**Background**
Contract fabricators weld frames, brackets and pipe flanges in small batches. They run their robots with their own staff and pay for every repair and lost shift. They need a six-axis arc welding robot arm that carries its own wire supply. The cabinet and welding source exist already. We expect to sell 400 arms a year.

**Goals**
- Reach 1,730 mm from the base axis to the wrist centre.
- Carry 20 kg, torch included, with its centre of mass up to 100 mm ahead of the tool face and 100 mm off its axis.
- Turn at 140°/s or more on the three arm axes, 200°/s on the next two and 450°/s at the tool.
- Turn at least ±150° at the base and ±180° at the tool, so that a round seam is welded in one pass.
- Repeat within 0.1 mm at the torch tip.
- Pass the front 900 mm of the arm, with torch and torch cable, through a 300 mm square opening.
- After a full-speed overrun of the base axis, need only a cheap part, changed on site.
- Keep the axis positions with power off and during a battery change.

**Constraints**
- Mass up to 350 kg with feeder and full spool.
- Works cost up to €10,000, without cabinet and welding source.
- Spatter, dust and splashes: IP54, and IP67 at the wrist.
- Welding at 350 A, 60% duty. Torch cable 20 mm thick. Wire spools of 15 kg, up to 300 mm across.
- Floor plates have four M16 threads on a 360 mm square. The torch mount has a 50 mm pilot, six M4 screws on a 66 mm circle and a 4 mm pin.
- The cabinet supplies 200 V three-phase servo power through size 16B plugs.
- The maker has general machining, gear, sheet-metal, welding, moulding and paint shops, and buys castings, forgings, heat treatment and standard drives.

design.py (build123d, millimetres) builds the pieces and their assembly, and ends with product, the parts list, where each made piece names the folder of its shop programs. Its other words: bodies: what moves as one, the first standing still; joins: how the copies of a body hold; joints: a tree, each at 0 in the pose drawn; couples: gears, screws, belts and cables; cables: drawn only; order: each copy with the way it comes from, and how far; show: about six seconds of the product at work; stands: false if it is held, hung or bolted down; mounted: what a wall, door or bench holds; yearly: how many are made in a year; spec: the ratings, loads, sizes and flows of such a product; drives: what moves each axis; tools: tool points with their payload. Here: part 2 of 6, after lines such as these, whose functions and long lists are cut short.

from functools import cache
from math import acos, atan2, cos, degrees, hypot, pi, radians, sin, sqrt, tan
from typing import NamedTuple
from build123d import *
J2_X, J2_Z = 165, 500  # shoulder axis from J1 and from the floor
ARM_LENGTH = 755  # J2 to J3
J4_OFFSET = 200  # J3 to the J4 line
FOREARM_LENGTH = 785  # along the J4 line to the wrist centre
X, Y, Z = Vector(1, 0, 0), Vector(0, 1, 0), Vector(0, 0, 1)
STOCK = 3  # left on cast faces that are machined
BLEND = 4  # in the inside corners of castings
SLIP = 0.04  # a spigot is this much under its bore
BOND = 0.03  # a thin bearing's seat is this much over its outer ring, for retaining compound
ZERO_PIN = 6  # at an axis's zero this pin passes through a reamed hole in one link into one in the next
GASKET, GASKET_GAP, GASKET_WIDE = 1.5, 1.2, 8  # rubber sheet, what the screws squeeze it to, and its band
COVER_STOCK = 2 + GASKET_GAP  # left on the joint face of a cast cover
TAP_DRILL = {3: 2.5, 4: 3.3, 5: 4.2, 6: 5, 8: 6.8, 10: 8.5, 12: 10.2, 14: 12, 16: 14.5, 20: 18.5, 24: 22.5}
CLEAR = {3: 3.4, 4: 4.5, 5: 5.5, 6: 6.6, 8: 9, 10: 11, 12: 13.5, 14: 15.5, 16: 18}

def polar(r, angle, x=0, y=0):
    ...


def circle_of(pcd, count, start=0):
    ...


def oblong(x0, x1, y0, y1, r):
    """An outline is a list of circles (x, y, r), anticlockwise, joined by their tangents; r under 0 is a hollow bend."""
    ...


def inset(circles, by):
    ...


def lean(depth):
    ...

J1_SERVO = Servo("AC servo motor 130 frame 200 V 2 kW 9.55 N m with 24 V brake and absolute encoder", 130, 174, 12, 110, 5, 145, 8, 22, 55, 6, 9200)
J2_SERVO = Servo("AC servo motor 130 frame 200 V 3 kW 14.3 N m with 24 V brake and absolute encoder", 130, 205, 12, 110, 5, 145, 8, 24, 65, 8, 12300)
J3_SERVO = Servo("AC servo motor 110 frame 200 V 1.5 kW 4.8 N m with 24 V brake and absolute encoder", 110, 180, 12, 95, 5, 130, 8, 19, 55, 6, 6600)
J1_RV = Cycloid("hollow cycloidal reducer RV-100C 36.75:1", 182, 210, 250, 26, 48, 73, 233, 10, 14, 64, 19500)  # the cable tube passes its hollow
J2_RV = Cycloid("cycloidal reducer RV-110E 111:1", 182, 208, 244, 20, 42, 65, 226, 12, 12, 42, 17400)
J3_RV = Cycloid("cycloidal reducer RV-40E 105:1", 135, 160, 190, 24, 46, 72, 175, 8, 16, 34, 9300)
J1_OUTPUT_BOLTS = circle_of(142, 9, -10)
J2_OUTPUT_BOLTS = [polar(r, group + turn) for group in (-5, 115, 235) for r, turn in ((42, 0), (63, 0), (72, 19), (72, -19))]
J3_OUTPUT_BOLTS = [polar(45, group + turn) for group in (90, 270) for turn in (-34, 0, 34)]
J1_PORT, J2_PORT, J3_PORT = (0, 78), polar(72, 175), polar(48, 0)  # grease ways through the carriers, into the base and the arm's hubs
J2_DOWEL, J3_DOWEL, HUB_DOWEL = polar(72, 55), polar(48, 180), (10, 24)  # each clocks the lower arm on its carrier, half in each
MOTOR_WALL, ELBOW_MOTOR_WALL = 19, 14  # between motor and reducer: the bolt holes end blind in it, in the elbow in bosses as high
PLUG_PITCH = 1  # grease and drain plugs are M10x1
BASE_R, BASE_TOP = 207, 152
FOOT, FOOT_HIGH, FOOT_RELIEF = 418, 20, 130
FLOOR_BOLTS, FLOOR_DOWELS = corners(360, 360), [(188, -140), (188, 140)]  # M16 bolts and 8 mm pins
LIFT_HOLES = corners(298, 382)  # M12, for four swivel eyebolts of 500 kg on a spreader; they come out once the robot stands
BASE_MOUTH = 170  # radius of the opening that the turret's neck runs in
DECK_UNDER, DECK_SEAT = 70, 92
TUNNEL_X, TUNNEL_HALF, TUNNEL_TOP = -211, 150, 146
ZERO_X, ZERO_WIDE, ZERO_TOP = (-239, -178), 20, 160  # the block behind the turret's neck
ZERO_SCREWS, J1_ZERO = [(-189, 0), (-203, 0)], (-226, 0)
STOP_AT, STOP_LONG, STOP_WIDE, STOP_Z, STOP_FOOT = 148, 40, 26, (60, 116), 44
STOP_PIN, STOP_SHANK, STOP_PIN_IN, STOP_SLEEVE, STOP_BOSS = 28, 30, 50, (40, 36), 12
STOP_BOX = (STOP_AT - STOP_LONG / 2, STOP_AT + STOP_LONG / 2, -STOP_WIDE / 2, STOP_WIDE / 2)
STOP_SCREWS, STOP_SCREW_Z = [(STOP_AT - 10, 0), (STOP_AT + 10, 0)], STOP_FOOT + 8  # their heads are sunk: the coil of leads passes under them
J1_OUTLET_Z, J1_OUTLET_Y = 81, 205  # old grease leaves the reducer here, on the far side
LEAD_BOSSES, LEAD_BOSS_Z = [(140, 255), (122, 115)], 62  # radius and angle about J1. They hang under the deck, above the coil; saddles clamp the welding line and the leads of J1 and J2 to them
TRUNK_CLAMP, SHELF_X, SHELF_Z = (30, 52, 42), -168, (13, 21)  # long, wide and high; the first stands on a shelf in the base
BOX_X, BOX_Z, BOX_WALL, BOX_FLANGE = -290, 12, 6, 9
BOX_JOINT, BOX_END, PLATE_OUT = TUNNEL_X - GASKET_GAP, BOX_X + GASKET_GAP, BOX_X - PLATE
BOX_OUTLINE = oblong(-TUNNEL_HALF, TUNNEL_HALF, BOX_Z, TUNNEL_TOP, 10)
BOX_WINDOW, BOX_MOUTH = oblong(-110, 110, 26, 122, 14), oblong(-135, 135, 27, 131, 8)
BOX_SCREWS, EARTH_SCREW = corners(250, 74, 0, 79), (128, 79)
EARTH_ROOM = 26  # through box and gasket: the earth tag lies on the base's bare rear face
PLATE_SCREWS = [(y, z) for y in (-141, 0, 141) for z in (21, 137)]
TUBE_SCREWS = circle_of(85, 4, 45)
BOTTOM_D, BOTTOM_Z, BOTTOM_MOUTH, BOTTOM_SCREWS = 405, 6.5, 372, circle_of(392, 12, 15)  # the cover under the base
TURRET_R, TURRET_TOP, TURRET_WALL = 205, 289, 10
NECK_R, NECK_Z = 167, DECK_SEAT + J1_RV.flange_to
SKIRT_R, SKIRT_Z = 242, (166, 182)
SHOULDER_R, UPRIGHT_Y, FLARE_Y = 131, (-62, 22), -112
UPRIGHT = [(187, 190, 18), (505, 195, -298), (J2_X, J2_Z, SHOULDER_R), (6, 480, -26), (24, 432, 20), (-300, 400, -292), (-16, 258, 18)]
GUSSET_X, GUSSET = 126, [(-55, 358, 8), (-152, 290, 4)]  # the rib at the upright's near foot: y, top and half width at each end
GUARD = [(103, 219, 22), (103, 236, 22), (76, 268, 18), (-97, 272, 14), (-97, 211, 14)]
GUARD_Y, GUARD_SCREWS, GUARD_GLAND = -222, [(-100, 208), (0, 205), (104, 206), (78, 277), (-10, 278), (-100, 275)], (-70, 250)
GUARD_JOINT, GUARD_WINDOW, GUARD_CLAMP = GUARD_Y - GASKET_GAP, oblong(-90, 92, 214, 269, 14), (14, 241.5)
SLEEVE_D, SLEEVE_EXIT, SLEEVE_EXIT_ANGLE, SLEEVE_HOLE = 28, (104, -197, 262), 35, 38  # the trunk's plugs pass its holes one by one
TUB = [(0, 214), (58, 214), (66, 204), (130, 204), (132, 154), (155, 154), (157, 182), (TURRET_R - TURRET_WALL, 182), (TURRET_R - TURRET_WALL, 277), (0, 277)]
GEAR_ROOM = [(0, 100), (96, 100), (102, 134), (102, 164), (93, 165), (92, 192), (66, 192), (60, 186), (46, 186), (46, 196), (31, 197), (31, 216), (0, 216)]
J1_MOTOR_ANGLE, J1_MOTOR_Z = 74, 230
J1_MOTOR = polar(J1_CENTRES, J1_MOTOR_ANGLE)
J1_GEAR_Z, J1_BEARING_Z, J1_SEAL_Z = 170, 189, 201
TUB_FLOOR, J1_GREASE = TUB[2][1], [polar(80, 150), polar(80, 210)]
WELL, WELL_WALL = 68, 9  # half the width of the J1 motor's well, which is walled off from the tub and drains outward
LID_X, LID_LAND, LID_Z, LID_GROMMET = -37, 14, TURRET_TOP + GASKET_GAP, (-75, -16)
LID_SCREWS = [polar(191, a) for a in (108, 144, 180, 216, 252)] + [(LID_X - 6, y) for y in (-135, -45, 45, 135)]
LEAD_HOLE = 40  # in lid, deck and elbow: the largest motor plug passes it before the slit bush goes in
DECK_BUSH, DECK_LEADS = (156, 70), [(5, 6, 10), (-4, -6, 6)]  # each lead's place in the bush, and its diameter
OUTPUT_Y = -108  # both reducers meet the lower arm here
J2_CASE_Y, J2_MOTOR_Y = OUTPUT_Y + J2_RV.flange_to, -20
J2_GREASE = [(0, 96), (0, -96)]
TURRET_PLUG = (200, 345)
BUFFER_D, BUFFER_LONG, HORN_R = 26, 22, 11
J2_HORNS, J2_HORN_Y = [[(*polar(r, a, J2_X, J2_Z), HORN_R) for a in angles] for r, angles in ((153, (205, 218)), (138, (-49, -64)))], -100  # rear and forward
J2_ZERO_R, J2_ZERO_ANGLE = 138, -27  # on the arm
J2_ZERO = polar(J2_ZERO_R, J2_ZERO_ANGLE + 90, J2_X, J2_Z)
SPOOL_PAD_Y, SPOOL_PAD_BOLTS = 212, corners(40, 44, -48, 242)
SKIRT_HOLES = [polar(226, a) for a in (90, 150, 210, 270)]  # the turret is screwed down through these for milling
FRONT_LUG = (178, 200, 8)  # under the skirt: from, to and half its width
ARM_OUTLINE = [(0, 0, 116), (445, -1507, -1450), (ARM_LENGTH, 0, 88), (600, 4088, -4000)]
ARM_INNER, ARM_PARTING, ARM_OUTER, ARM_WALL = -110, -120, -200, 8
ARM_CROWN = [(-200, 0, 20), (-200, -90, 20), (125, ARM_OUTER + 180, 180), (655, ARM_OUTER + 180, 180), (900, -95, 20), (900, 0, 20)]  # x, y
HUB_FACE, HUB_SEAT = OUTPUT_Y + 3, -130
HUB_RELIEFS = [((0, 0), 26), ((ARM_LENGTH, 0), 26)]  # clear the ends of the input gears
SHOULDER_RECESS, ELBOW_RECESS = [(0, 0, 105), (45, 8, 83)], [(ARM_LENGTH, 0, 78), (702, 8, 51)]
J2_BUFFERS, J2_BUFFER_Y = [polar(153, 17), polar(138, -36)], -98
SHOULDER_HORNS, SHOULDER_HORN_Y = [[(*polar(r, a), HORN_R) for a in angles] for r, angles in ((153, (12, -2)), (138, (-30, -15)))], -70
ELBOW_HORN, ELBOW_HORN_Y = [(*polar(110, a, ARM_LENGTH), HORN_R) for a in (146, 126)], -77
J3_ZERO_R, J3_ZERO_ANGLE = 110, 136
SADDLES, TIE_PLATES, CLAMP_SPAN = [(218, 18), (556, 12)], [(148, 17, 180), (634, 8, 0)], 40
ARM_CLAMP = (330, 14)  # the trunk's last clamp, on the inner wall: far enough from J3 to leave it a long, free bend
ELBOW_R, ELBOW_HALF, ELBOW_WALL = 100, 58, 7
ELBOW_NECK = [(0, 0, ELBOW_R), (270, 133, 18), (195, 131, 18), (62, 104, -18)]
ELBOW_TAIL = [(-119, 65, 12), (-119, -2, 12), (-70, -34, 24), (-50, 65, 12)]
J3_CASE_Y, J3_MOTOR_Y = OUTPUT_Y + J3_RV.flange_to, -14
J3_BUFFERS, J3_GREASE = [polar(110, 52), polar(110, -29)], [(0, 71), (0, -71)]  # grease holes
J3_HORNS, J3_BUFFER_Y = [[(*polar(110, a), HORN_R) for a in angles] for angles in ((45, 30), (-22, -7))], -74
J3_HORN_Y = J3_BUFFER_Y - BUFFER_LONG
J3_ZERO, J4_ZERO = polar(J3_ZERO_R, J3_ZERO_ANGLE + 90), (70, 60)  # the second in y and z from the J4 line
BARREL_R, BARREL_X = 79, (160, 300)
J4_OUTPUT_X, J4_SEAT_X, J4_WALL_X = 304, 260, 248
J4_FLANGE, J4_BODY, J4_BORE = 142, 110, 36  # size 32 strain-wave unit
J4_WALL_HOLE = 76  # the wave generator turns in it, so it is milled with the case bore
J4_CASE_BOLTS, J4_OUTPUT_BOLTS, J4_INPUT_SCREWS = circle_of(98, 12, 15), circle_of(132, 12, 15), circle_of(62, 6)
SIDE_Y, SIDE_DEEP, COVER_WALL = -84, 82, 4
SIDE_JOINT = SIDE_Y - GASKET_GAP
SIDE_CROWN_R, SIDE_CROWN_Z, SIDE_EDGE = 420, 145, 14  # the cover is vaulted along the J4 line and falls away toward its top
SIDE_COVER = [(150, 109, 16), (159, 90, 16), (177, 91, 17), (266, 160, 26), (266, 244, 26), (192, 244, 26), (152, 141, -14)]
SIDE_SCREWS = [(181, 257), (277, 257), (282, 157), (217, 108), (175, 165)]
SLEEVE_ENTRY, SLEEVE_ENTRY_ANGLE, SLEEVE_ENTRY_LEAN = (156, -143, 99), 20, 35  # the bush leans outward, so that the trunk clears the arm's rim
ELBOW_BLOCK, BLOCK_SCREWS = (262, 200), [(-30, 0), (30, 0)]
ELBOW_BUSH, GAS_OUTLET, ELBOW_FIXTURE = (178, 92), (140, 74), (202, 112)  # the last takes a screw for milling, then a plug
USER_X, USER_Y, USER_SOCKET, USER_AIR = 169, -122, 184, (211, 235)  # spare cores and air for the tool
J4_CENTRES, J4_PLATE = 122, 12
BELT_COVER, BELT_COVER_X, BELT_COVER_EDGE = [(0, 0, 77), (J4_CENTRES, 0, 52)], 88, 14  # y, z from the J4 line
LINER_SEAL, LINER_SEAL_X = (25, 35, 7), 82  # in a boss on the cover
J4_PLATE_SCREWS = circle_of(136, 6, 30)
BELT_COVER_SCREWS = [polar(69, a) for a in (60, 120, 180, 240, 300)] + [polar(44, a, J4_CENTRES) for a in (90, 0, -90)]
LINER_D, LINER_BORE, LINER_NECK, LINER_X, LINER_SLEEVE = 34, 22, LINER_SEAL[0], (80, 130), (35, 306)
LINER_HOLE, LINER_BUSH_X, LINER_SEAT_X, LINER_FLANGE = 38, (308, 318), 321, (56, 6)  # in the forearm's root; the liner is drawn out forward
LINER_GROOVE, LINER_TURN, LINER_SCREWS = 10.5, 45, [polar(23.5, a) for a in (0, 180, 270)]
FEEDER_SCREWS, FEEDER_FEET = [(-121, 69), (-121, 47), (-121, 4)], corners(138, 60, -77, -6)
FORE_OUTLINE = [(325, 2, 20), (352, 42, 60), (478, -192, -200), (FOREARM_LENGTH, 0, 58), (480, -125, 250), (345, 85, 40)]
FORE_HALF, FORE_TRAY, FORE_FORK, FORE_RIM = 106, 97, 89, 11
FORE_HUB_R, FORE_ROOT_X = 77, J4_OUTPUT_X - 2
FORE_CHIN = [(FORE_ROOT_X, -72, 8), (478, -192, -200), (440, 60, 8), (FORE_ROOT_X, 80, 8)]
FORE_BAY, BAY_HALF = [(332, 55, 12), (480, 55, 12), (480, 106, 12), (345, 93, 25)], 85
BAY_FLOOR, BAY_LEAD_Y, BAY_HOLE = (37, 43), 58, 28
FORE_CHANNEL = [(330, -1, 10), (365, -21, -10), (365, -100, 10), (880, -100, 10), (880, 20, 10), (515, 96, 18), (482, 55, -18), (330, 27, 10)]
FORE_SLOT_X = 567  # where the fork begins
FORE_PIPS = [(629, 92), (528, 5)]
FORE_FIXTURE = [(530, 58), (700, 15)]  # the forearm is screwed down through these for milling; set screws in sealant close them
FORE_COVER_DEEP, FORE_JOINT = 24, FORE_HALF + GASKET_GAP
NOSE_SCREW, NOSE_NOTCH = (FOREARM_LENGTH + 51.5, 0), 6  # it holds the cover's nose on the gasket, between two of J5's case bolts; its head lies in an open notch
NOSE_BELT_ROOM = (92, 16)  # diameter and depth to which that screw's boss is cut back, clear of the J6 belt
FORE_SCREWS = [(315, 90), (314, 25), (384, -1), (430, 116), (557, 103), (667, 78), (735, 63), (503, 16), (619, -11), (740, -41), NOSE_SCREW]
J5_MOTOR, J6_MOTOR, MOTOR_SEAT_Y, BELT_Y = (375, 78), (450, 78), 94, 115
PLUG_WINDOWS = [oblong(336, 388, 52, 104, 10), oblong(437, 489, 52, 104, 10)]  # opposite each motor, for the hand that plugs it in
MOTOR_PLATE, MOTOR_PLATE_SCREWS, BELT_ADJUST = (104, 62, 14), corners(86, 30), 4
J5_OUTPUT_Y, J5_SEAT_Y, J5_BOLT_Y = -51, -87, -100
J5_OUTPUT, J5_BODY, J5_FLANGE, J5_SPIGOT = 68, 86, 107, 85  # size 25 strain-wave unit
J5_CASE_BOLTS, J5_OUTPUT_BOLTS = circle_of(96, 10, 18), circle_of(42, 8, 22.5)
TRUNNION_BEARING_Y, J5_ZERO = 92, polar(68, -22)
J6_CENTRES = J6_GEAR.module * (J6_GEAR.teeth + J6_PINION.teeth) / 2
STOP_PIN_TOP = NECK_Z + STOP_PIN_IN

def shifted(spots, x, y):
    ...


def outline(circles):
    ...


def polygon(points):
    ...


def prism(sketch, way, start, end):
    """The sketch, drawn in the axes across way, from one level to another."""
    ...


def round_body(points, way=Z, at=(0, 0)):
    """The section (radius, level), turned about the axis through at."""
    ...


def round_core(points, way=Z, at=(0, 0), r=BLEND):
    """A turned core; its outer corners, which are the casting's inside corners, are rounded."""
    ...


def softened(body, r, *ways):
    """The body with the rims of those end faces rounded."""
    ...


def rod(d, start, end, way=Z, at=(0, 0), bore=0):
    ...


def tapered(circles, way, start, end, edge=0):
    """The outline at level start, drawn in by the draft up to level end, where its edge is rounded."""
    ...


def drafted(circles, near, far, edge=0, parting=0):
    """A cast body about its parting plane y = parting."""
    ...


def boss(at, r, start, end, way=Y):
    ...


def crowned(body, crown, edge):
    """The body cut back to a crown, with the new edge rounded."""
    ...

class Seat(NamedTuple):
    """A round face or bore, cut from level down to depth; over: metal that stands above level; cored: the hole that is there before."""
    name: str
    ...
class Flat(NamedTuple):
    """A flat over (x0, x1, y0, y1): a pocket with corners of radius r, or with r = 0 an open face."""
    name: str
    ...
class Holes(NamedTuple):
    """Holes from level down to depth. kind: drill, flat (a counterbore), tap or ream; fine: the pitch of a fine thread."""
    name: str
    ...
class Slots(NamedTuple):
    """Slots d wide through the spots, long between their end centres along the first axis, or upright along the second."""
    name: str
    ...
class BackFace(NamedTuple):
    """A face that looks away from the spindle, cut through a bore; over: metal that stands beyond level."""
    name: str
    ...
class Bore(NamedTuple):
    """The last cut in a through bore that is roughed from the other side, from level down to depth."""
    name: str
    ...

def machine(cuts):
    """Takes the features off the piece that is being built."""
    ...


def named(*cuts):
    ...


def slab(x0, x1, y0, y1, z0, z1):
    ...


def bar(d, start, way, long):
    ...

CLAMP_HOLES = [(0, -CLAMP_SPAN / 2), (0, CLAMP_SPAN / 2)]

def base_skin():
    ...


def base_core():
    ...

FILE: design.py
BASE_CUTS = named(
    Flat("foot", -Z, 0, (-220, 212, -212, 212), STOCK),
    Flat("relief", -Z, 3, (-FOOT_RELIEF / 2 + 10, FOOT_RELIEF / 2 + 10, -212, 212), 3),
    Seat("cover seat", -Z, 0, (0, 0), BOTTOM_D + 1, BOTTOM_Z, cored=368),
    Holes("cover screws", -Z, BOTTOM_Z, BOTTOM_SCREWS, 4, 9, "tap"),
    Seat("bolt face", -Z, DECK_UNDER, (0, 0), 176, over=STOCK, cored=56),
    Seat("tube bore", -Z, DECK_UNDER, (0, 0), 68, 26, cored=60, fit=True),
    Holes("reducer bolts", -Z, DECK_UNDER, J1_OUTPUT_BOLTS, CLEAR[12], 29),
    Holes("tube screws", -Z, DECK_UNDER, TUBE_SCREWS, 5, 10, "tap"),
    Holes("stop screw faces", -Z, STOP_FOOT - 1, STOP_SCREWS, 15, STOP_SCREW_Z - STOP_FOOT + 1, "flat"),
    Holes("stop screws", -Z, STOP_SCREW_Z, STOP_SCREWS, CLEAR[8], STOP_Z[0] - STOP_SCREW_Z + 1),
    Holes("clamp screw faces", -Z, SHELF_Z[0] - 1, shifted(CLAMP_HOLES, SHELF_X, 0), 11, 1, "flat"),
    Holes("clamp screws", -Z, SHELF_Z[0], shifted(CLAMP_HOLES, SHELF_X, 0), CLEAR[5], SHELF_Z[1] - SHELF_Z[0] + 1),
    *(Seat(f"saddle face {k + 1}", -Z, LEAD_BOSS_Z, polar(*at), 62, over=2) for k, at in enumerate(LEAD_BOSSES)),
    Holes("saddle screws", -Z, LEAD_BOSS_Z, [polar(r + aside, angle) for r, angle in LEAD_BOSSES for _, aside in CLAMP_HOLES], 5, 10, "tap"),
    Holes("floor bolts", -Z, 0, FLOOR_BOLTS, CLEAR[16], FOOT_HIGH + 1),
    Holes("floor pins", -Z, 0, FLOOR_DOWELS, 8, FOOT_HIGH + 1, "ream"),
    Holes("lifting holes", -Z, 0, LIFT_HOLES, 12, FOOT_HIGH + 4, "tap"),
    Seat("top", Z, BASE_TOP, (0, 0), 2 * BASE_R + 4, over=STOCK, cored=2 * BASE_MOUTH - 12),
    Seat("mouth", Z, BASE_TOP, (0, 0), 2 * BASE_MOUTH, 19, cored=2 * (BASE_MOUTH - STOCK)),
    Seat("deck", Z, DECK_SEAT + 3, (0, 0), 216, over=STOCK, cored=166),
    Seat("reducer seat", Z, DECK_SEAT + 3, (0, 0), J1_RV.output, 3, cored=64, fit=True),
    Flat("zero notch", Z, TUNNEL_TOP, (-230, ZERO_X[1] + 0.5, -(ZERO_WIDE + SLIP) / 2, (ZERO_WIDE + SLIP) / 2), BASE_TOP - TUNNEL_TOP, ZERO_WIDE / 2 - 1),
    Holes("zero screws", Z, TUNNEL_TOP, ZERO_SCREWS, 6, 15, "tap"),
    Flat("stop pocket", Z, STOP_Z[0], tuple(v + side * SLIP for v, side in zip(STOP_BOX, (-1, 1, -1, 1))), DECK_SEAT + 6 - STOP_Z[0], 8),
    Holes("grease way", Z, DECK_SEAT, [J1_PORT], 8, DECK_SEAT - J1_OUTLET_Z),
    Holes("floor bolt faces", Z, FOOT_HIGH, FLOOR_BOLTS, 34, 2, "flat"),
    Holes("eyebolt faces", Z, FOOT_HIGH, LIFT_HOLES, 31, 2, "flat"),
    Flat("rear face", -X, TUNNEL_X, (-156, 156, -2, BASE_TOP), 6),
    Holes("box screws", -X, TUNNEL_X, BOX_SCREWS, 6, 10, "tap"),
    Holes("earth screw", -X, TUNNEL_X, [EARTH_SCREW], 6, 11.5, "tap"),
    Holes("deck drains", -Z, 76, circle_of(300, 4, 45), 6.6, 23),
    Holes("grease outlet", Y, J1_OUTLET_Y, [(0, J1_OUTLET_Z)], TAP_DRILL[16], J1_OUTLET_Y - J1_PORT[1] + 2, over=1),
    Holes("outlet thread", Y, J1_OUTLET_Y, [(0, J1_OUTLET_Z)], 16, 14, "tap", 1),
)


def make_base():
    with BuildPart() as base:
        add(base_skin())
        add(base_core(), mode=Mode.SUBTRACT)
        machine(BASE_CUTS)
    return base.part


@cache
def connector_box_skin():
    return tapered(BOX_OUTLINE, X, BOX_JOINT + 2, BOX_END - 2)


@cache
def connector_box_core():
    with BuildPart() as core:
        add(softened(tapered(inset(BOX_OUTLINE, BOX_WALL), X, BOX_JOINT - BOX_FLANGE, BOX_END + 11), BLEND / 2, X, -X))
        add(prism(BOX_WINDOW, X, BOX_JOINT - 20, BOX_JOINT + 2))
        add(tapered(BOX_WINDOW, X, BOX_JOINT + 2, BOX_JOINT + 30))
        add(tapered(BOX_MOUTH, X, BOX_END + 20, BOX_END - 30))
    return core.part


BOX_CUTS = named(
    Flat("joint face", X, BOX_JOINT, (-154, 154, 8, 150), 2),
    Flat("plate face", -X, BOX_END, (-154, 154, 8, 150), 2),
    Holes("screw faces", -X, BOX_JOINT - BOX_FLANGE, BOX_SCREWS, 13, 2, "flat"),
    Holes("earth room", X, BOX_JOINT, [EARTH_SCREW], EARTH_ROOM, BOX_FLANGE + 0.5, "flat"),
    Holes("base screws", X, BOX_JOINT, BOX_SCREWS, CLEAR[6], BOX_FLANGE),
    Holes("plate screws", -X, BOX_END, PLATE_SCREWS, 4, 8, "tap"),
)


def make_connector_box():
    with BuildPart() as box:
        add(connector_box_skin())
        add(connector_box_core(), mode=Mode.SUBTRACT)
        machine(BOX_CUTS)
    return box.part


def upright(wall=0):
    """The shoulder's upright, which flares into the turret on the side of the arm."""
    near, far = UPRIGHT_Y
    flare = [(60, 150, 12), (60, 680, 12), (near + 12, 680, 12), (near - 90, 372, -90), (FLARE_Y + 22, 276, 22), (FLARE_Y + 12, 150, 12)]
    shape = inset(UPRIGHT, wall)
    return crowned(tapered(shape, Y, 0, FLARE_Y - 10), prism(inset(flare, wall), X, -100, 350), 0 if wall else 12).fuse(tapered(shape, Y, 0, far - wall, 0 if wall else 10))


SLEEVE_WAY = X.rotate(Axis.Y, -SLEEVE_EXIT_ANGLE)


@cache
def turret_skin():
    shoulder = (J2_X, J2_Z)
    with BuildPart() as skin:
        add(round_body([(0, 130), (NECK_R, 130), (NECK_R, 176), (TURRET_R + 12, 176), (TURRET_R + 4, 186), (TURRET_R, 198), (TURRET_R, 300), (0, 300)]))
        add(drafted(oblong(-300, 300, NECK_Z - 5.6, TURRET_TOP + 6, 10), -250, 250), mode=Mode.INTERSECT)
        add((rod(2 * SKIRT_R, 160, 190) & drafted(oblong(-300, 300, *SKIRT_Z, 7), -250, 250)))
        add(drafted(oblong(*FRONT_LUG[:2], BASE_TOP + 3, 176, 3), -FRONT_LUG[2], FRONT_LUG[2]))
        add(upright())
        fillet(skin.edges(Select.NEW).sort_by_distance((J2_X / 2, FLARE_Y, TURRET_TOP + 6))[0], 2 * BLEND)
        add(tapered(inset(GUARD, -lean(72)), Y, -150, GUARD_Y - STOCK))
        add(tapered(oblong(-102, -10, 202, 282, 12), Y, 150, SPOOL_PAD_Y + STOCK))
        fillet(skin.edges(Select.NEW), BLEND)
        add(Solid.make_loft([Plane.XZ.offset(-y) * outline([(GUSSET_X, TURRET_TOP - 8, r), (GUSSET_X, top - r, r)]).outer_wire() for y, top, r in GUSSET], True))
        add([boss(shoulder, SHOULDER_R - 7, -40, J2_CASE_Y - STOCK), boss(TURRET_PLUG, 13, -40, J2_CASE_Y - 7), *(tapered(inset(horn, lean(J2_HORN_Y)), Y, 0, J2_HORN_Y, 3) for horn in J2_HORNS)])
        add(tapered([(*J2_ZERO, 9.5), (*polar(SHOULDER_R - 14, J2_ZERO_ANGLE + 90, *shoulder), 16)], Y, 0, J2_CASE_Y - STOCK))  # zeroing ear
    return skin.part


def segment(r, x, corner):
    """What lies behind x of a circle about J1."""
    half = sqrt(r ** 2 - x ** 2)
    face = Face(Wire([Edge.make_three_point_arc((x, half), (-r, 0), (x, -half)), Edge.make_line((x, -half), (x, half))]))
    return face.fillet_2d(corner, face.vertices())


def lid_mouth():
    return segment(TURRET_R - 23, LID_X - LID_LAND, 12)


@cache
def turret_cores():
    mx, my = J1_MOTOR
    with BuildPart() as tub:
        add(round_core(TUB, r=5))
        add(prism(oblong(mx - WELL - 1, mx + WELL + 1, my - WELL - 1, my + WELL + 1, 16), Z, J1_MOTOR_Z - 18, J1_MOTOR_Z + STOCK), mode=Mode.SUBTRACT)  # motor pad
        add(rod(STOP_SHANK + 30, 150, STOP_PIN_TOP + STOP_BOSS + 1, at=(-STOP_AT, 0)), mode=Mode.SUBTRACT)
        add(rod(100, 150, J1_MOTOR_Z, at=J1_MOTOR), mode=Mode.SUBTRACT)
        add(upright(TURRET_WALL).cut(rod(2 * SHOULDER_R - 4, -130, 30, Y, (J2_X, J2_Z)), slab(-100, 150, -130, 30, 100, 262), slab(-100, 350, -130, 30, 415, 700)))
        add(prism(inset(GUARD, 9), Y, GUARD_Y + 14, -140))
        add(prism(GUARD_WINDOW, Y, GUARD_Y - 30, -190))
        add(bar(SLEEVE_HOLE, Vector(SLEEVE_EXIT) - SLEEVE_WAY * 40, SLEEVE_WAY, 62))
        add(prism(oblong(mx - WELL - WELL_WALL, mx + WELL + WELL_WALL, my - WELL - WELL_WALL, TURRET_R + 20, 18 + WELL_WALL), Z, J1_MOTOR_Z - 8, 300), mode=Mode.SUBTRACT)  # the well's walls
        add(prism(lid_mouth(), Z, 270, 330))
    well = prism(oblong(mx - WELL, mx + WELL, my - WELL, my + WELL, 18), Z, J1_MOTOR_Z + STOCK, 330)
    with BuildPart() as gears:
        add(round_core(GEAR_ROOM))
        add([rod(70, J1_GEAR_Z - 5, J1_MOTOR_Z + STOCK, at=J1_MOTOR), well])
        add(tub.part, mode=Mode.SUBTRACT)
    wall, seat = J2_MOTOR_Y - MOTOR_WALL, J2_MOTOR_Y + STOCK
    shoulder = round_core([(0, -105), (98, -105), (101, J2_CASE_Y - STOCK), (101, wall - 4), (97, wall), (52, wall), (52, seat), (112, seat), (118, seat + 6), (119, UPRIGHT_Y[1]), (116, 60), (0, 60)], Y, (J2_X, J2_Z))
    return tub.part, gears.part, shoulder


TURRET_CUTS = named(
    Seat("J2 case face", -Y, J2_CASE_Y, (J2_X, J2_Z), 2 * SHOULDER_R - 13, over=STOCK, cored=196),
    Seat("J2 case bore", -Y, J2_CASE_Y, (J2_X, J2_Z), J2_RV.body, 25, cored=202, fit=True),
    Seat("J2 motor pilot", -Y, J2_MOTOR_Y - MOTOR_WALL, (J2_X, J2_Z), J2_SERVO.pilot, MOTOR_WALL + 4, cored=104, fit=True),
    Holes("J2 case bolts", -Y, J2_CASE_Y, shifted(circle_of(J2_RV.pcd, J2_RV.bolts, 15), J2_X, J2_Z), J2_RV.bolt, 21, "tap"),
    Seat("ear face", -Y, J2_CASE_Y, J2_ZERO, 48, over=STOCK),
    Holes("J2 zero", -Y, J2_CASE_Y, [J2_ZERO], ZERO_PIN, 21, "ream"),
    Seat("plug face", -Y, J2_CASE_Y - 5, TURRET_PLUG, 30, over=2),
    Holes("plug", -Y, J2_CASE_Y - 5, [TURRET_PLUG], 10, 22, "tap", fine=PLUG_PITCH),
    Flat("guard face", -Y, GUARD_Y, (-116, 130, 192, 291), STOCK),
    Holes("guard screws", -Y, GUARD_Y, GUARD_SCREWS, 5, 10, "tap"),
    Seat("J2 motor face", Y, J2_MOTOR_Y, (J2_X, J2_Z), 176, over=STOCK, cored=104),
    Holes("J2 motor bolts", Y, J2_MOTOR_Y, shifted(circle_of(J2_SERVO.pcd, 4, 45), J2_X, J2_Z), 8, 12, "tap"),
    Holes("J2 grease faces", Y, J2_MOTOR_Y + STOCK, shifted(J2_GREASE, J2_X, J2_Z), 18, STOCK, "flat"),
    Holes("J2 grease holes", Y, J2_MOTOR_Y, shifted(J2_GREASE, J2_X, J2_Z), 10, MOTOR_WALL + 4, "tap", fine=PLUG_PITCH),
    Holes("J2 zero room", Y, 0, [J2_ZERO], 10, -J2_CASE_Y - 20, "flat"),
    Holes("well drain", Y, TURRET_R, [(J1_MOTOR[0], J1_MOTOR_Z + 4)], 8, TURRET_R - J1_MOTOR[1] - WELL + 3),
    Flat("spool pad", Y, SPOOL_PAD_Y, (-106, -6, 198, 286), STOCK),
    Holes("spool bolts", Y, SPOOL_PAD_Y, SPOOL_PAD_BOLTS, 8, 16, "tap"),
    Seat("J1 case face", -Z, NECK_Z, (0, 0), 2 * NECK_R + 4, over=6, cored=196),
    Seat("J1 case bore", -Z, NECK_Z, (0, 0), J1_RV.body, 27, cored=184, fit=True),
    Seat("bearing face", -Z, J1_BEARING_Z, (0, 0), 132, over=STOCK, cored=88),
    Seat("bearing seat", -Z, J1_BEARING_Z, (0, 0), 100 + BOND, 10, cored=62, fit=True),
    Seat("bearing relief", -Z, J1_BEARING_Z + 10, (0, 0), 93, 2, cored=62),
    Seat("seal seat", -Z, J1_SEAL_Z, (0, 0), 80, 8, cored=62, fit=True),
    Seat("tube hole", -Z, J1_SEAL_Z + 8, (0, 0), 68, 6, cored=62),
    Holes("J1 case bolts", -Z, NECK_Z, circle_of(J1_RV.pcd, J1_RV.bolts), J1_RV.bolt, 16, "tap"),
    Holes("fixture holes", -Z, SKIRT_Z[0], SKIRT_HOLES, 8, 17),
    Holes("J1 zero", -Z, SKIRT_Z[0], [J1_ZERO], ZERO_PIN, 17, "ream"),
    Seat("stop pin seat", -Z, NECK_Z, (-STOP_AT, 0), STOP_SHANK, STOP_PIN_IN, fit=True),
    Flat("lid face", Z, TURRET_TOP, (-210, LID_X + 1, -210, 210), 6),
    Flat("J1 motor face", Z, J1_MOTOR_Z, (J1_MOTOR[0] - 66, J1_MOTOR[0] + 66, J1_MOTOR[1] - 66, J1_MOTOR[1] + 66), STOCK, 17),
    Seat("J1 motor pilot", Z, J1_MOTOR_Z, J1_MOTOR, J1_SERVO.pilot, 6, cored=70, fit=True),
    Holes("J1 motor bolts", Z, J1_MOTOR_Z, shifted(circle_of(J1_SERVO.pcd, 4, 45), *J1_MOTOR), 8, 21, "tap"),
    Holes("J1 grease faces", Z, TUB_FLOOR, J1_GREASE, 18, 1, "flat"),
    Holes("J1 grease holes", Z, TUB_FLOOR - 1, J1_GREASE, 10, 14, "tap", fine=PLUG_PITCH),
    Holes("lid screws", Z, TURRET_TOP, LID_SCREWS, 5, 14, "tap"),
    Holes("stop screw face", Z, STOP_PIN_TOP + STOP_BOSS + 1, [(-STOP_AT, 0)], 18, 1, "flat"),
    Holes("stop screw", Z, STOP_PIN_TOP + STOP_BOSS, [(-STOP_AT, 0)], CLEAR[10], STOP_BOSS + 1),
    Holes("bush face", Z, TURRET_TOP + 6, [DECK_BUSH], LEAD_HOLE + 8, 6, "flat"),
    Holes("lead hole", Z, TURRET_TOP, [DECK_BUSH], LEAD_HOLE, 14, "flat"),
)


def make_turret():
    with BuildPart() as turret:
        add(turret_skin())
        for core in turret_cores():
            add(core, mode=Mode.SUBTRACT)
        machine(TURRET_CUTS)
    return turret.part


@cache
def lower_arm_skin():
    with BuildPart() as skin:
        add(crowned(tapered(ARM_OUTLINE, Y, ARM_PARTING, ARM_OUTER - 10), prism(ARM_CROWN, Z, -150, 150), 6))
        add(tapered(ARM_OUTLINE, Y, ARM_PARTING, ARM_INNER, 6))
        add([boss((0, 0), 101, ARM_PARTING, HUB_FACE + STOCK), boss((ARM_LENGTH, 0), 77, ARM_PARTING, HUB_FACE + STOCK)])
        fillet(skin.edges(Select.NEW), BLEND / 2)
        add([*(tapered(horn, Y, ARM_PARTING, SHOULDER_HORN_Y, 3) for horn in SHOULDER_HORNS), tapered(ELBOW_HORN, Y, ARM_PARTING, ELBOW_HORN_Y, 3)])
        add([boss(at, BUFFER_D / 2 - 1, ARM_PARTING, J2_BUFFER_Y + 2) for at in J2_BUFFERS])
        add([tapered([(*at, r)], Y, HUB_FACE + STOCK + 1, ARM_PARTING + 2, 4) for at, r in HUB_RELIEFS], mode=Mode.SUBTRACT)
    return skin.part


@cache
def lower_arm_core():
    room, floor = inset(ARM_OUTLINE, ARM_WALL + 1), HUB_SEAT - 2
    with BuildPart() as core:
        add(crowned(softened(prism(room, Y, ARM_INNER - ARM_WALL, ARM_OUTER), BLEND, Y), prism(inset(ARM_CROWN, ARM_WALL), Z, -150, 150), BLEND))
        add(prism(polygon([(50, -220), (720, -220), (720, floor), (672, floor), (640, -110), (140, -110), (108, floor), (50, floor)]), Z, -150, 150), mode=Mode.INTERSECT)
        add([softened(prism(recess, Y, floor, ARM_OUTER), BLEND, Y) for recess in (SHOULDER_RECESS, ELBOW_RECESS)])
        add([tapered(recess, Y, ARM_OUTER, ARM_OUTER - 25) for recess in (SHOULDER_RECESS, ELBOW_RECESS)])
    return core.part


SADDLE_SCREWS, TIE_SCREWS = ([at for x, z, *_ in rows for at in shifted(CLAMP_HOLES, x, z)] for rows in (SADDLES + TIE_PLATES[1:], TIE_PLATES[:1]))
ARM_CUTS = named(
    Seat("shoulder face", Y, HUB_FACE, (0, 0), 206, over=STOCK, cored=50),
    Seat("shoulder pilot", Y, HUB_FACE, (0, 0), J2_RV.output, 3, cored=50, fit=True),
    Seat("elbow face", Y, HUB_FACE, (ARM_LENGTH, 0), 158, over=STOCK, cored=50),
    Seat("elbow pilot", Y, HUB_FACE, (ARM_LENGTH, 0), J3_RV.output, 3, cored=50, fit=True),
    Holes("shoulder bolts", Y, OUTPUT_Y, J2_OUTPUT_BOLTS, CLEAR[12], 25),
    Holes("elbow bolts", Y, OUTPUT_Y, shifted(J3_OUTPUT_BOLTS, ARM_LENGTH, 0), CLEAR[14], 25),
    Holes("dowels", Y, OUTPUT_Y, [J2_DOWEL, *shifted([J3_DOWEL], ARM_LENGTH, 0)], HUB_DOWEL[0] - 0.02, HUB_DOWEL[1] / 2, "ream"),
    Holes("trunk clamp screws", Y, ARM_INNER, shifted(CLAMP_HOLES, *ARM_CLAMP), CLEAR[5], ARM_WALL + 1),
    Holes("grease ports", Y, OUTPUT_Y, [J2_PORT, *shifted([J3_PORT], ARM_LENGTH, 0)], 10, 28, "tap", fine=PLUG_PITCH),
    *(Seat(f"{end} buffer seat", Y, J2_BUFFER_Y, at, BUFFER_D + 0.2, over=SHOULDER_HORN_Y - J2_BUFFER_Y) for end, at in zip(("rear", "forward"), J2_BUFFERS)),
    Holes("buffer screws", Y, J2_BUFFER_Y, J2_BUFFERS, 6, 12, "tap"),
    Holes("J2 zero", Y, SHOULDER_HORN_Y, [polar(J2_ZERO_R, J2_ZERO_ANGLE)], ZERO_PIN, 12, "ream"),
    Holes("J3 zero", Y, ELBOW_HORN_Y, [polar(J3_ZERO_R, J3_ZERO_ANGLE, ARM_LENGTH)], ZERO_PIN, 12, "ream"),
    Holes("shoulder bolt faces", -Y, HUB_SEAT - 2, J2_OUTPUT_BOLTS + [J2_PORT], 22, 2, "flat"),
    Holes("elbow bolt faces", -Y, HUB_SEAT - 2, shifted(J3_OUTPUT_BOLTS + [J3_PORT], ARM_LENGTH, 0), 25, 2, "flat"),
    Holes("drains", -Y, HUB_SEAT - 2, [at for at, _ in HUB_RELIEFS], 10, 18, "tap", fine=PLUG_PITCH),
    Holes("saddle screws", -Y, ARM_OUTER, SADDLE_SCREWS, 5, 10, "tap"),
    Holes("tie screws", -Y, ARM_OUTER, TIE_SCREWS, CLEAR[5], ARM_WALL + 1),
)


def make_lower_arm():
    with BuildPart() as arm:
        add(lower_arm_skin())
        add(lower_arm_core(), mode=Mode.SUBTRACT)
        machine(ARM_CUTS)
    return arm.part


J4_AXIS = (0, J4_OFFSET)


@cache
def elbow_housing_skin():
    rear, front = BARREL_X
    with BuildPart() as skin:
        add(rod(2 * BARREL_R, rear - 6, front + 6, X, J4_AXIS))
        add(drafted(oblong(rear - 4, front + 4, 80, 320, 10), -90, 90), mode=Mode.INTERSECT)
        add(drafted(ELBOW_NECK, -ELBOW_HALF, ELBOW_HALF, 12))
        add(drafted(ELBOW_TAIL, J3_CASE_Y - STOCK, 40, 3))
        fillet(skin.edges(Select.NEW), BLEND)
        add(tapered(inset(SIDE_COVER, -lean(-SIDE_Y)), Y, 0, SIDE_Y - STOCK))
        add([drafted(oblong(228, 290, 262, 284, 5), -30, 30, 3), drafted(oblong(163, 181, 262, 283, 5), -30, 30, 3)])  # pads on the barrel
        fillet(skin.edges(Select.NEW), BLEND)
        add([boss((0, 0), ELBOW_R - 3.5, -20, J3_CASE_Y - STOCK), *(tapered([(x, z, 13), (0.8 * x, 0.8 * z, 16)], Y, 0, J3_CASE_Y - STOCK) for x, z in J3_BUFFERS)])
        add([*(tapered(inset(horn, lean(J3_HORN_Y)), Y, 0, J3_HORN_Y, 3) for horn in J3_HORNS), *(boss(at, HORN_R, -46, J3_BUFFER_Y - 2) for at in J3_BUFFERS)])
        add(tapered([(*J3_ZERO, 10), (0.8 * J3_ZERO[0], 0.8 * J3_ZERO[1], 16)], Y, 0, J3_CASE_Y - STOCK))  # zeroing ears
        add(tapered(oblong(front - 16, front + STOCK, J4_OFFSET + J4_ZERO[1] - 10, J4_OFFSET + J4_ZERO[1] + 10, 4), Y, 0, J4_ZERO[0] + 9, 2))
    return skin.part

@cache
def elbow_housing_cores():
    rear, front = BARREL_X
    reducer_end, rear_ring = rod(2 * BARREL_R - 2, J4_WALL_X - 2, front + 9, X, J4_AXIS), rod(2 * BARREL_R - 2, rear - 9, rear + 14, X, J4_AXIS)
    with BuildPart() as room:
        add(softened(prism(inset(ELBOW_NECK, ELBOW_WALL + 1), Y, ELBOW_WALL - ELBOW_HALF, ELBOW_HALF - ELBOW_WALL), BLEND, Y, -Y))
        add(prism(inset(SIDE_COVER, 11), Y, SIDE_Y - 30, -8))
        add([rod(2 * ELBOW_R - 2, -90, 90, Y), reducer_end, rear_ring, slab(J4_WALL_X - 2, front, SIDE_Y - STOCK, 0, 163, 237)], mode=Mode.SUBTRACT)
        add(rod(2 * (BARREL_R + 7 + ELBOW_WALL), rear - 50, rear + ELBOW_WALL, X, J4_AXIS), mode=Mode.SUBTRACT)  # the neck's wall under the J4 plate
        add([rod(12, SIDE_Y - STOCK, SIDE_Y + 16, Y, at) for at in SIDE_SCREWS], mode=Mode.SUBTRACT)
        add(round_core([(0, rear - 40), (59, rear - 40), (59, rear + 14), (BARREL_R - ELBOW_WALL, rear + 18), (BARREL_R - ELBOW_WALL, J4_WALL_X - 6), (68, J4_WALL_X - 2), (36, J4_WALL_X - 2), (36, J4_SEAT_X + 2),
                        (52, J4_SEAT_X + 2), (52, 280), (70, 280), (70, front + 40), (0, front + 40)], X, J4_AXIS))
    wall, seat = J3_MOTOR_Y - ELBOW_MOTOR_WALL, J3_MOTOR_Y + STOCK
    with BuildPart() as joint:
        add(round_core([(0, -95), (75, -95), (77, J3_CASE_Y - STOCK), (77, wall - 4), (73, wall), (44, wall), (44, seat), (85, seat), (89, seat + 4), (90, ELBOW_HALF), (88, 90), (0, 90)], Y))
        add([tapered([(x, z, 9), (1.2 * x, 1.2 * z, 9)], Y, wall + 1, J3_MOTOR_Y - MOTOR_WALL) for x, z in circle_of(J3_SERVO.pcd, 4, 45)], mode=Mode.SUBTRACT)
    tail = softened(prism(inset(ELBOW_TAIL, 7), Y, J3_CASE_Y + 20, 70), BLEND, -Y).cut(rod(2 * ELBOW_R + 1, -90, 90, Y))
    return room.part, joint.part, max(tail.solids(), key=lambda s: s.volume)


ELBOW_CUTS = named(
    Flat("side face", -Y, SIDE_Y, (128, 298, 70, 276), STOCK),
    Flat("tail face", -Y, J3_CASE_Y, (-135, -28, -105, 95), STOCK),
    Seat("J3 case face", -Y, J3_CASE_Y, (0, 0), 2 * ELBOW_R - 6, over=STOCK, cored=152),
    Seat("J3 case bore", -Y, J3_CASE_Y, (0, 0), J3_RV.body, 28, cored=154, fit=True),
    Seat("J3 motor pilot", -Y, J3_MOTOR_Y - ELBOW_MOTOR_WALL, (0, 0), J3_SERVO.pilot, ELBOW_MOTOR_WALL + 4, cored=88, fit=True),
    Holes("J3 case bolts", -Y, J3_CASE_Y, circle_of(J3_RV.pcd, J3_RV.bolts), J3_RV.bolt, 21, "tap"),
    *(Seat(f"{end} buffer seat", -Y, J3_BUFFER_Y, at, BUFFER_D + 0.2, over=BUFFER_LONG) for end, at in zip(("upper", "lower"), J3_BUFFERS)),
    Holes("buffer screws", -Y, J3_BUFFER_Y, J3_BUFFERS, 6, 12, "tap"),
    Holes("J3 zero", -Y, J3_CASE_Y, [J3_ZERO], ZERO_PIN, 21, "ream"),
    Holes("bracket screws", -Y, J3_CASE_Y, FEEDER_SCREWS, 6, 22, "tap"),
    Holes("side screws", -Y, SIDE_Y, SIDE_SCREWS, 4, 10, "tap"),
    Holes("block screws", -Y, SIDE_Y, [(ELBOW_BLOCK[0], ELBOW_BLOCK[1] + z) for z, _ in BLOCK_SCREWS], 4, 8, "tap"),
    Seat("J3 motor face", Y, J3_MOTOR_Y, (0, 0), 164, over=STOCK, cored=88),
    Holes("J3 motor bolts", Y, J3_MOTOR_Y, circle_of(J3_SERVO.pcd, 4, 45), 8, 12, "tap"),
    Holes("grease holes", Y, J3_MOTOR_Y, J3_GREASE, 10, ELBOW_MOTOR_WALL + 4, "tap", fine=PLUG_PITCH),
    Holes("lead hole", Y, ELBOW_HALF, [ELBOW_BUSH], LEAD_HOLE, 10, "flat"),
    Holes("gas outlet", Y, ELBOW_HALF, [GAS_OUTLET], 16, 12, "tap"),
    Holes("fixture hole", Y, ELBOW_HALF, [ELBOW_FIXTURE], 8, 12, "tap"),
    Holes("J3 zero room", Y, 0, [J3_ZERO], 10, -J3_CASE_Y - 20, "flat"),
    Flat("front face", X, BARREL_X[1], (-84, 84, 116, 284), 4),
    Seat("J4 flange room", X, BARREL_X[1], J4_AXIS, J4_FLANGE + 3, 22, cored=104),
    Seat("J4 case bore", X, BARREL_X[1] - 22, J4_AXIS, J4_BODY, BARREL_X[1] - 22 - J4_SEAT_X, cored=72, fit=True),
    Seat("J4 wall hole", X, J4_SEAT_X, J4_AXIS, J4_WALL_HOLE, J4_SEAT_X - J4_WALL_X + STOCK, cored=72),
    Holes("J4 case bolts", X, J4_SEAT_X, shifted(J4_CASE_BOLTS, *J4_AXIS), CLEAR[5], 15),
    Holes("J4 zero", X, BARREL_X[1], shifted([J4_ZERO], *J4_AXIS), ZERO_PIN, 17, "ream"),
    Seat("plate face", -X, BARREL_X[0], J4_AXIS, 2 * BARREL_R + 14, over=40, cored=116),
    Seat("plate pilot", -X, BARREL_X[0], J4_AXIS, 122, 15, cored=118, fit=True),
    Seat("J4 bolt face", -X, J4_WALL_X, J4_AXIS, 110, over=2, cored=70),
    Holes("plate screws", -X, BARREL_X[0], shifted(J4_PLATE_SCREWS, *J4_AXIS), 5, 12, "tap"),
)


def make_elbow_housing():
    with BuildPart() as housing:
        add(elbow_housing_skin())
        for core in elbow_housing_cores():
            add(core, mode=Mode.SUBTRACT)
        machine(ELBOW_CUTS)
    return housing.part


def cover_core(shape, way, joint, top, edge, screws, boss_r=7, crown=None):
    """The room under a cast cover, less the screw bosses, with its print beyond the joint face."""
    out = 1 if top > joint else -1
    with BuildPart() as core:
        if crown:
            add(crowned(tapered(inset(shape, COVER_WALL), way, joint - 2 * out, top), crown, edge - COVER_WALL))
        else:
            add(tapered(inset(shape, COVER_WALL), way, joint - 2 * out, top - out * COVER_WALL, edge - COVER_WALL))
        add([rod(2 * boss_r, joint - 3 * out, top, way, at) for at in screws], mode=Mode.SUBTRACT)
        add(tapered(inset(shape, COVER_WALL - 0.4), way, joint - 2 * out, joint - 22 * out))
    return core.part


SLEEVE_IN = X.rotate(Axis.Z, SLEEVE_ENTRY_LEAN).rotate(Axis.Y, -SLEEVE_ENTRY_ANGLE)
SLEEVE_ENTRY_AT = Location(Plane(SLEEVE_ENTRY, z_dir=SLEEVE_IN))
BUSH_LONG = 12


def side_crown(wall=0):
    return rod(2 * (SIDE_CROWN_R - wall), 100, 330, X, (SIDE_Y - SIDE_DEEP + SIDE_CROWN_R, SIDE_CROWN_Z))


@cache
def side_cover_skin():
    with BuildPart() as skin:
        add(crowned(tapered(SIDE_COVER, Y, SIDE_JOINT + COVER_STOCK, SIDE_Y - SIDE_DEEP - 1), side_crown(), SIDE_EDGE))
        add(SLEEVE_ENTRY_AT * rod(100, -40, 0), mode=Mode.SUBTRACT)  # the face for the trunk's bush
    return skin.part


@cache
def side_cover_core():
    with BuildPart() as core:
        add(cover_core(SIDE_COVER, Y, SIDE_Y, SIDE_Y - SIDE_DEEP, SIDE_EDGE, SIDE_SCREWS, crown=side_crown(COVER_WALL)))
        add(slab(160, USER_X + 7, SIDE_Y - SIDE_DEEP, USER_Y + 17, USER_SOCKET - 14, USER_AIR[1] + 12), mode=Mode.SUBTRACT)  # pad for the sockets
        add(SLEEVE_ENTRY_AT * rod(120, -40, BUSH_LONG), mode=Mode.SUBTRACT)  # pad for the trunk's bush
        add(SLEEVE_ENTRY_AT * rod(SLEEVE_HOLE, -12, BUSH_LONG + 2))
    return core.part


SIDE_COVER_CUTS = named(
    Flat("joint face", Y, SIDE_JOINT, (128, 298, 70, 276), COVER_STOCK),
    Holes("screw heads", -Y, SIDE_Y - SIDE_DEEP, SIDE_SCREWS, 8, SIDE_DEEP - 52, "flat"),
    Holes("screws", Y, SIDE_JOINT, SIDE_SCREWS, CLEAR[4], 51.5),
    Holes("socket face", -X, USER_X - 4, [(USER_Y, USER_SOCKET)], 26, 4, "flat"),
    Holes("fitting faces", -X, USER_X - 4, [(USER_Y, z) for z in USER_AIR], 23, 4, "flat"),
    Holes("socket", -X, USER_X, [(USER_Y, USER_SOCKET)], 20, 11, "tap"),
    Holes("fittings", -X, USER_X, [(USER_Y, z) for z in USER_AIR], 16, 11, "tap"),
)


def make_side_cover():
    with BuildPart() as cover:
        add(side_cover_skin())
        add(side_cover_core(), mode=Mode.SUBTRACT)
        machine(SIDE_COVER_CUTS)
    return cover.part


J4_PLATE_X = BARREL_X[0] - J4_PLATE
BELT_JOINT = J4_PLATE_X - GASKET_GAP


@cache
def belt_cover_skin():
    with BuildPart() as skin:
        add(tapered(BELT_COVER, X, BELT_JOINT + COVER_STOCK, BELT_COVER_X, BELT_COVER_EDGE))
        add(tapered([(0, 0, LINER_SEAL[1] / 2 + 5)], X, BELT_COVER_X + 1, LINER_SEAL_X, 2))
        fillet(skin.edges(Select.NEW), BLEND / 2)
    return skin.part


@cache
def belt_cover_core():
    return cover_core(BELT_COVER, X, J4_PLATE_X, BELT_COVER_X, BELT_COVER_EDGE, BELT_COVER_SCREWS)


BELT_COVER_CUTS = named(
    Flat("joint face", X, BELT_JOINT, (-82, 180, -82, 82), COVER_STOCK),
    Holes("screw heads", -X, BELT_COVER_X, BELT_COVER_SCREWS, 8, J4_PLATE_X - BELT_COVER_X - 22, "flat"),
    Holes("screws", X, BELT_JOINT, BELT_COVER_SCREWS, CLEAR[4], 21.5),
    Seat("seal seat", -X, LINER_SEAL_X, (0, 0), *LINER_SEAL[1:], fit=True),
    Seat("liner bore", -X, LINER_SEAL_X + LINER_SEAL[2], (0, 0), LINER_NECK + 0.2, COVER_WALL, fit=True),
)


def make_belt_cover():
    with BuildPart() as cover:
        add(belt_cover_skin())
        add(belt_cover_core(), mode=Mode.SUBTRACT)
        machine(BELT_COVER_CUTS)
    return cover.part


WRIST_CENTRE = (FOREARM_LENGTH, 0)
FORE_SIDE = inset(FORE_OUTLINE, lean(FORE_HALF))


@cache
def forearm_skin():
    with BuildPart() as skin:
        add(rod(2 * FORE_HUB_R, FORE_ROOT_X - 10, 450, X))
        add(drafted([(x + 4 * (k in (0, 3)), z, r) for k, (x, z, r) in enumerate(FORE_CHIN)], -80, 80), mode=Mode.INTERSECT)
        add(drafted(FORE_OUTLINE, -FORE_HALF - 2, FORE_HALF + 2))
        fillet(skin.edges(Select.NEW), 3)
        add([drafted([(x, z, 9)], -FORE_HALF + 2, FORE_HALF - 2, 3) for x, z in FORE_PIPS])
        add(tapered([(*shifted([J5_ZERO], *WRIST_CENTRE)[0], 10), (*WRIST_CENTRE, 30)], Y, 0, FORE_HALF + 2))  # zeroing ear
        for side in (-1, 1):  # belt trays
            tray = tapered(inset(FORE_SIDE, FORE_RIM), Y, side * (FORE_HALF + 3), side * FORE_TRAY, 3)
            bosses = [boss(at, 6.5, side * FORE_FORK, side * (FORE_HALF + 4)) for at in FORE_SCREWS] + [boss(WRIST_CENTRE, 55, side * FORE_FORK, side * (FORE_HALF + 4))]
            add(tray.cut(*bosses), mode=Mode.SUBTRACT)
    return skin.part


@cache
def forearm_core():
    with BuildPart() as core:
        add(softened(prism(FORE_CHANNEL, Y, -FORE_FORK, FORE_FORK), BLEND, Y, -Y))
        add(rod(2 * FORE_HUB_R - 16, 320, 430, X) & slab(300, 450, -80, 80, -90, 0))
        add(prism([(FORE_SLOT_X + FORE_FORK - 1, 0, FORE_FORK - 1), (800, 0, FORE_FORK - 1)], Z, -20, 135))
        add(slab(FORE_SLOT_X + FORE_FORK, 890, -FORE_FORK, FORE_FORK, -20, 135))
        add(boss(WRIST_CENTRE, J5_FLANGE / 2, -FORE_FORK - 1, J5_SEAT_Y + 2), mode=Mode.SUBTRACT)
        add([boss(WRIST_CENTRE, 38, J5_SEAT_Y + 4, -FORE_HALF - 25), boss(WRIST_CENTRE, 43, FORE_FORK - 2, FORE_HALF + 25)])
        add(prism(FORE_BAY, Y, -BAY_HALF, BAY_HALF))
        for (x, z), side, window in zip((J5_MOTOR, J6_MOTOR), (-1, 1), PLUG_WINDOWS):
            add([prism(oblong(x - 34, x + 34, z - 32, z + 32, 5), Y, side * 70, side * (FORE_HALF + 25)), prism(window, Y, -side * 70, -side * (FORE_HALF + 25))])
            add(rod(BAY_HOLE, 20, 60, Z, (x, -side * BAY_LEAD_Y)))
        add(rod(LINER_FLANGE[0], FORE_ROOT_X, LINER_SEAT_X + 2, X), mode=Mode.SUBTRACT)  # pad for the liner's flange
        add(rod(LINER_HOLE - 4, FORE_ROOT_X - 40, 330, X))
    return core.part


def motor_seat(name, at, way):
    (x, z), (long, high, r) = at, MOTOR_PLATE
    return (Flat(name + " seat", way, sum(way) * MOTOR_SEAT_Y, (x - long / 2 - 3, x + long / 2 + 3, z - high / 2 - 1, z + high / 2 + 1), FORE_HALF - MOTOR_SEAT_Y, r),
            Holes(name + " screws", way, sum(way) * MOTOR_SEAT_Y, shifted(MOTOR_PLATE_SCREWS, x, z), 5, 12, "tap"))


FOREARM_CUTS = named(
    Flat("near rim", -Y, -FORE_HALF, (300, 848, -62, 128), 2),
    Seat("J5 spigot room", -Y, -FORE_HALF, WRIST_CENTRE, J5_SPIGOT + 5, FORE_HALF + J5_BOLT_Y, cored=76),
    Holes("J5 bolt heads", -Y, -FORE_HALF, shifted(J5_CASE_BOLTS, *WRIST_CENTRE), 9.5, FORE_HALF + J5_BOLT_Y, "flat"),
    Seat("J5 rough bore", -Y, J5_BOLT_Y, WRIST_CENTRE, J5_SPIGOT - 0.6, J5_SEAT_Y - J5_BOLT_Y + 3, cored=76),
    BackFace("J5 seat", -Y, J5_SEAT_Y, WRIST_CENTRE, J5_FLANGE + 3, 2),
    Holes("J5 case bolts", -Y, J5_BOLT_Y, shifted(J5_CASE_BOLTS, *WRIST_CENTRE), CLEAR[5], J5_SEAT_Y - J5_BOLT_Y + 2),
    *motor_seat("J5 motor", J5_MOTOR, -Y),
    Holes("near cover screws", -Y, -FORE_HALF, FORE_SCREWS, 4, 10, "tap"),
    Flat("far rim", Y, FORE_HALF, (300, 862, -62, 128), 2),
    Seat("bearing seat", Y, FORE_HALF, WRIST_CENTRE, 95 + BOND, FORE_HALF - FORE_FORK + 1, cored=86, fit=True),
    Bore("J5 case bore", Y, J5_SEAT_Y, WRIST_CENTRE, J5_SPIGOT, J5_SEAT_Y - J5_BOLT_Y + 1),
    Holes("J5 zero", Y, FORE_HALF, shifted([J5_ZERO], *WRIST_CENTRE), ZERO_PIN, FORE_HALF - FORE_FORK + 1, "ream"),
    *motor_seat("J6 motor", J6_MOTOR, Y),
    Holes("far cover screws", Y, FORE_HALF, FORE_SCREWS, 4, 10, "tap"),
    Seat("root face", -X, FORE_ROOT_X, (0, 0), 2 * FORE_HUB_R + 4, over=5, cored=34),
    Seat("root pilot", -X, FORE_ROOT_X, (0, 0), J4_FLANGE, 2, cored=34, fit=True),
    Seat("liner hole", -X, J4_OUTPUT_X, (0, 0), LINER_HOLE, LINER_SEAT_X + 3 - J4_OUTPUT_X, cored=34, fit=True),
    BackFace("liner seat", -X, LINER_SEAT_X, (0, 0), LINER_FLANGE[0] + 2, 2),
    Holes("liner screw reliefs", -X, J4_OUTPUT_X, LINER_SCREWS, CLEAR[4], 6),
    Holes("liner screws", -X, J4_OUTPUT_X + 6, LINER_SCREWS, 4, LINER_SEAT_X - J4_OUTPUT_X - 4, "tap"),
    Holes("J4 output bolts", -X, J4_OUTPUT_X, J4_OUTPUT_BOLTS, 5, 11, "tap"),
    Holes("J4 zero", -X, FORE_ROOT_X + 4, [J4_ZERO], ZERO_PIN, 9, "ream"),
    *(Holes(f"{name} fixture holes", Y * side, FORE_TRAY * side, FORE_FIXTURE, 8, FORE_TRAY - FORE_FORK + 3, "tap") for name, side in (("near", -1), ("far", 1))),
)


def make_forearm():
    with BuildPart() as forearm:
        add(forearm_skin())
        add(forearm_core(), mode=Mode.SUBTRACT)
        machine(FOREARM_CUTS)
    return forearm.part


@cache
def forearm_cover_skin(side):
    return tapered(FORE_SIDE, Y, side * (FORE_JOINT - COVER_STOCK), side * (FORE_HALF + FORE_COVER_DEEP), 12)


@cache
def forearm_cover_core(side):
    return cover_core(FORE_SIDE, Y, side * FORE_HALF, side * (FORE_HALF + FORE_COVER_DEEP), 12, FORE_SCREWS, 6.5)


def forearm_cover_cuts(side):
    heads = Holes("screw heads", Y * side, side * (FORE_HALF + FORE_COVER_DEEP), FORE_SCREWS, 8, FORE_COVER_DEEP - 12, "flat")
    return named(
        Flat("joint face", Y * -side, side * FORE_JOINT, (300, 848, -62, 128), COVER_STOCK),
        Seat("belt room", Y * -side, side * FORE_JOINT, WRIST_CENTRE, *NOSE_BELT_ROOM, cored=88),
        heads,
        Slots("nose notch", heads.way, heads.level, shifted([NOSE_SCREW], NOSE_NOTCH / 2, 0), heads.d, NOSE_NOTCH, heads.depth),
        Holes("screws", Y * -side, side * FORE_JOINT, FORE_SCREWS, CLEAR[4], 11.5),
    )


def make_near_forearm_cover():
    with BuildPart() as cover:
        add(forearm_cover_skin(-1))
        add(forearm_cover_core(-1), mode=Mode.SUBTRACT)
        machine(forearm_cover_cuts(-1))
    return cover.part


def make_far_forearm_cover():
    with BuildPart() as cover:
        add(mirror(make_near_forearm_cover(), Plane.XZ, mode=Mode.PRIVATE))
    return cover.part


PINION_AXIS = (J6_CENTRES, 0)
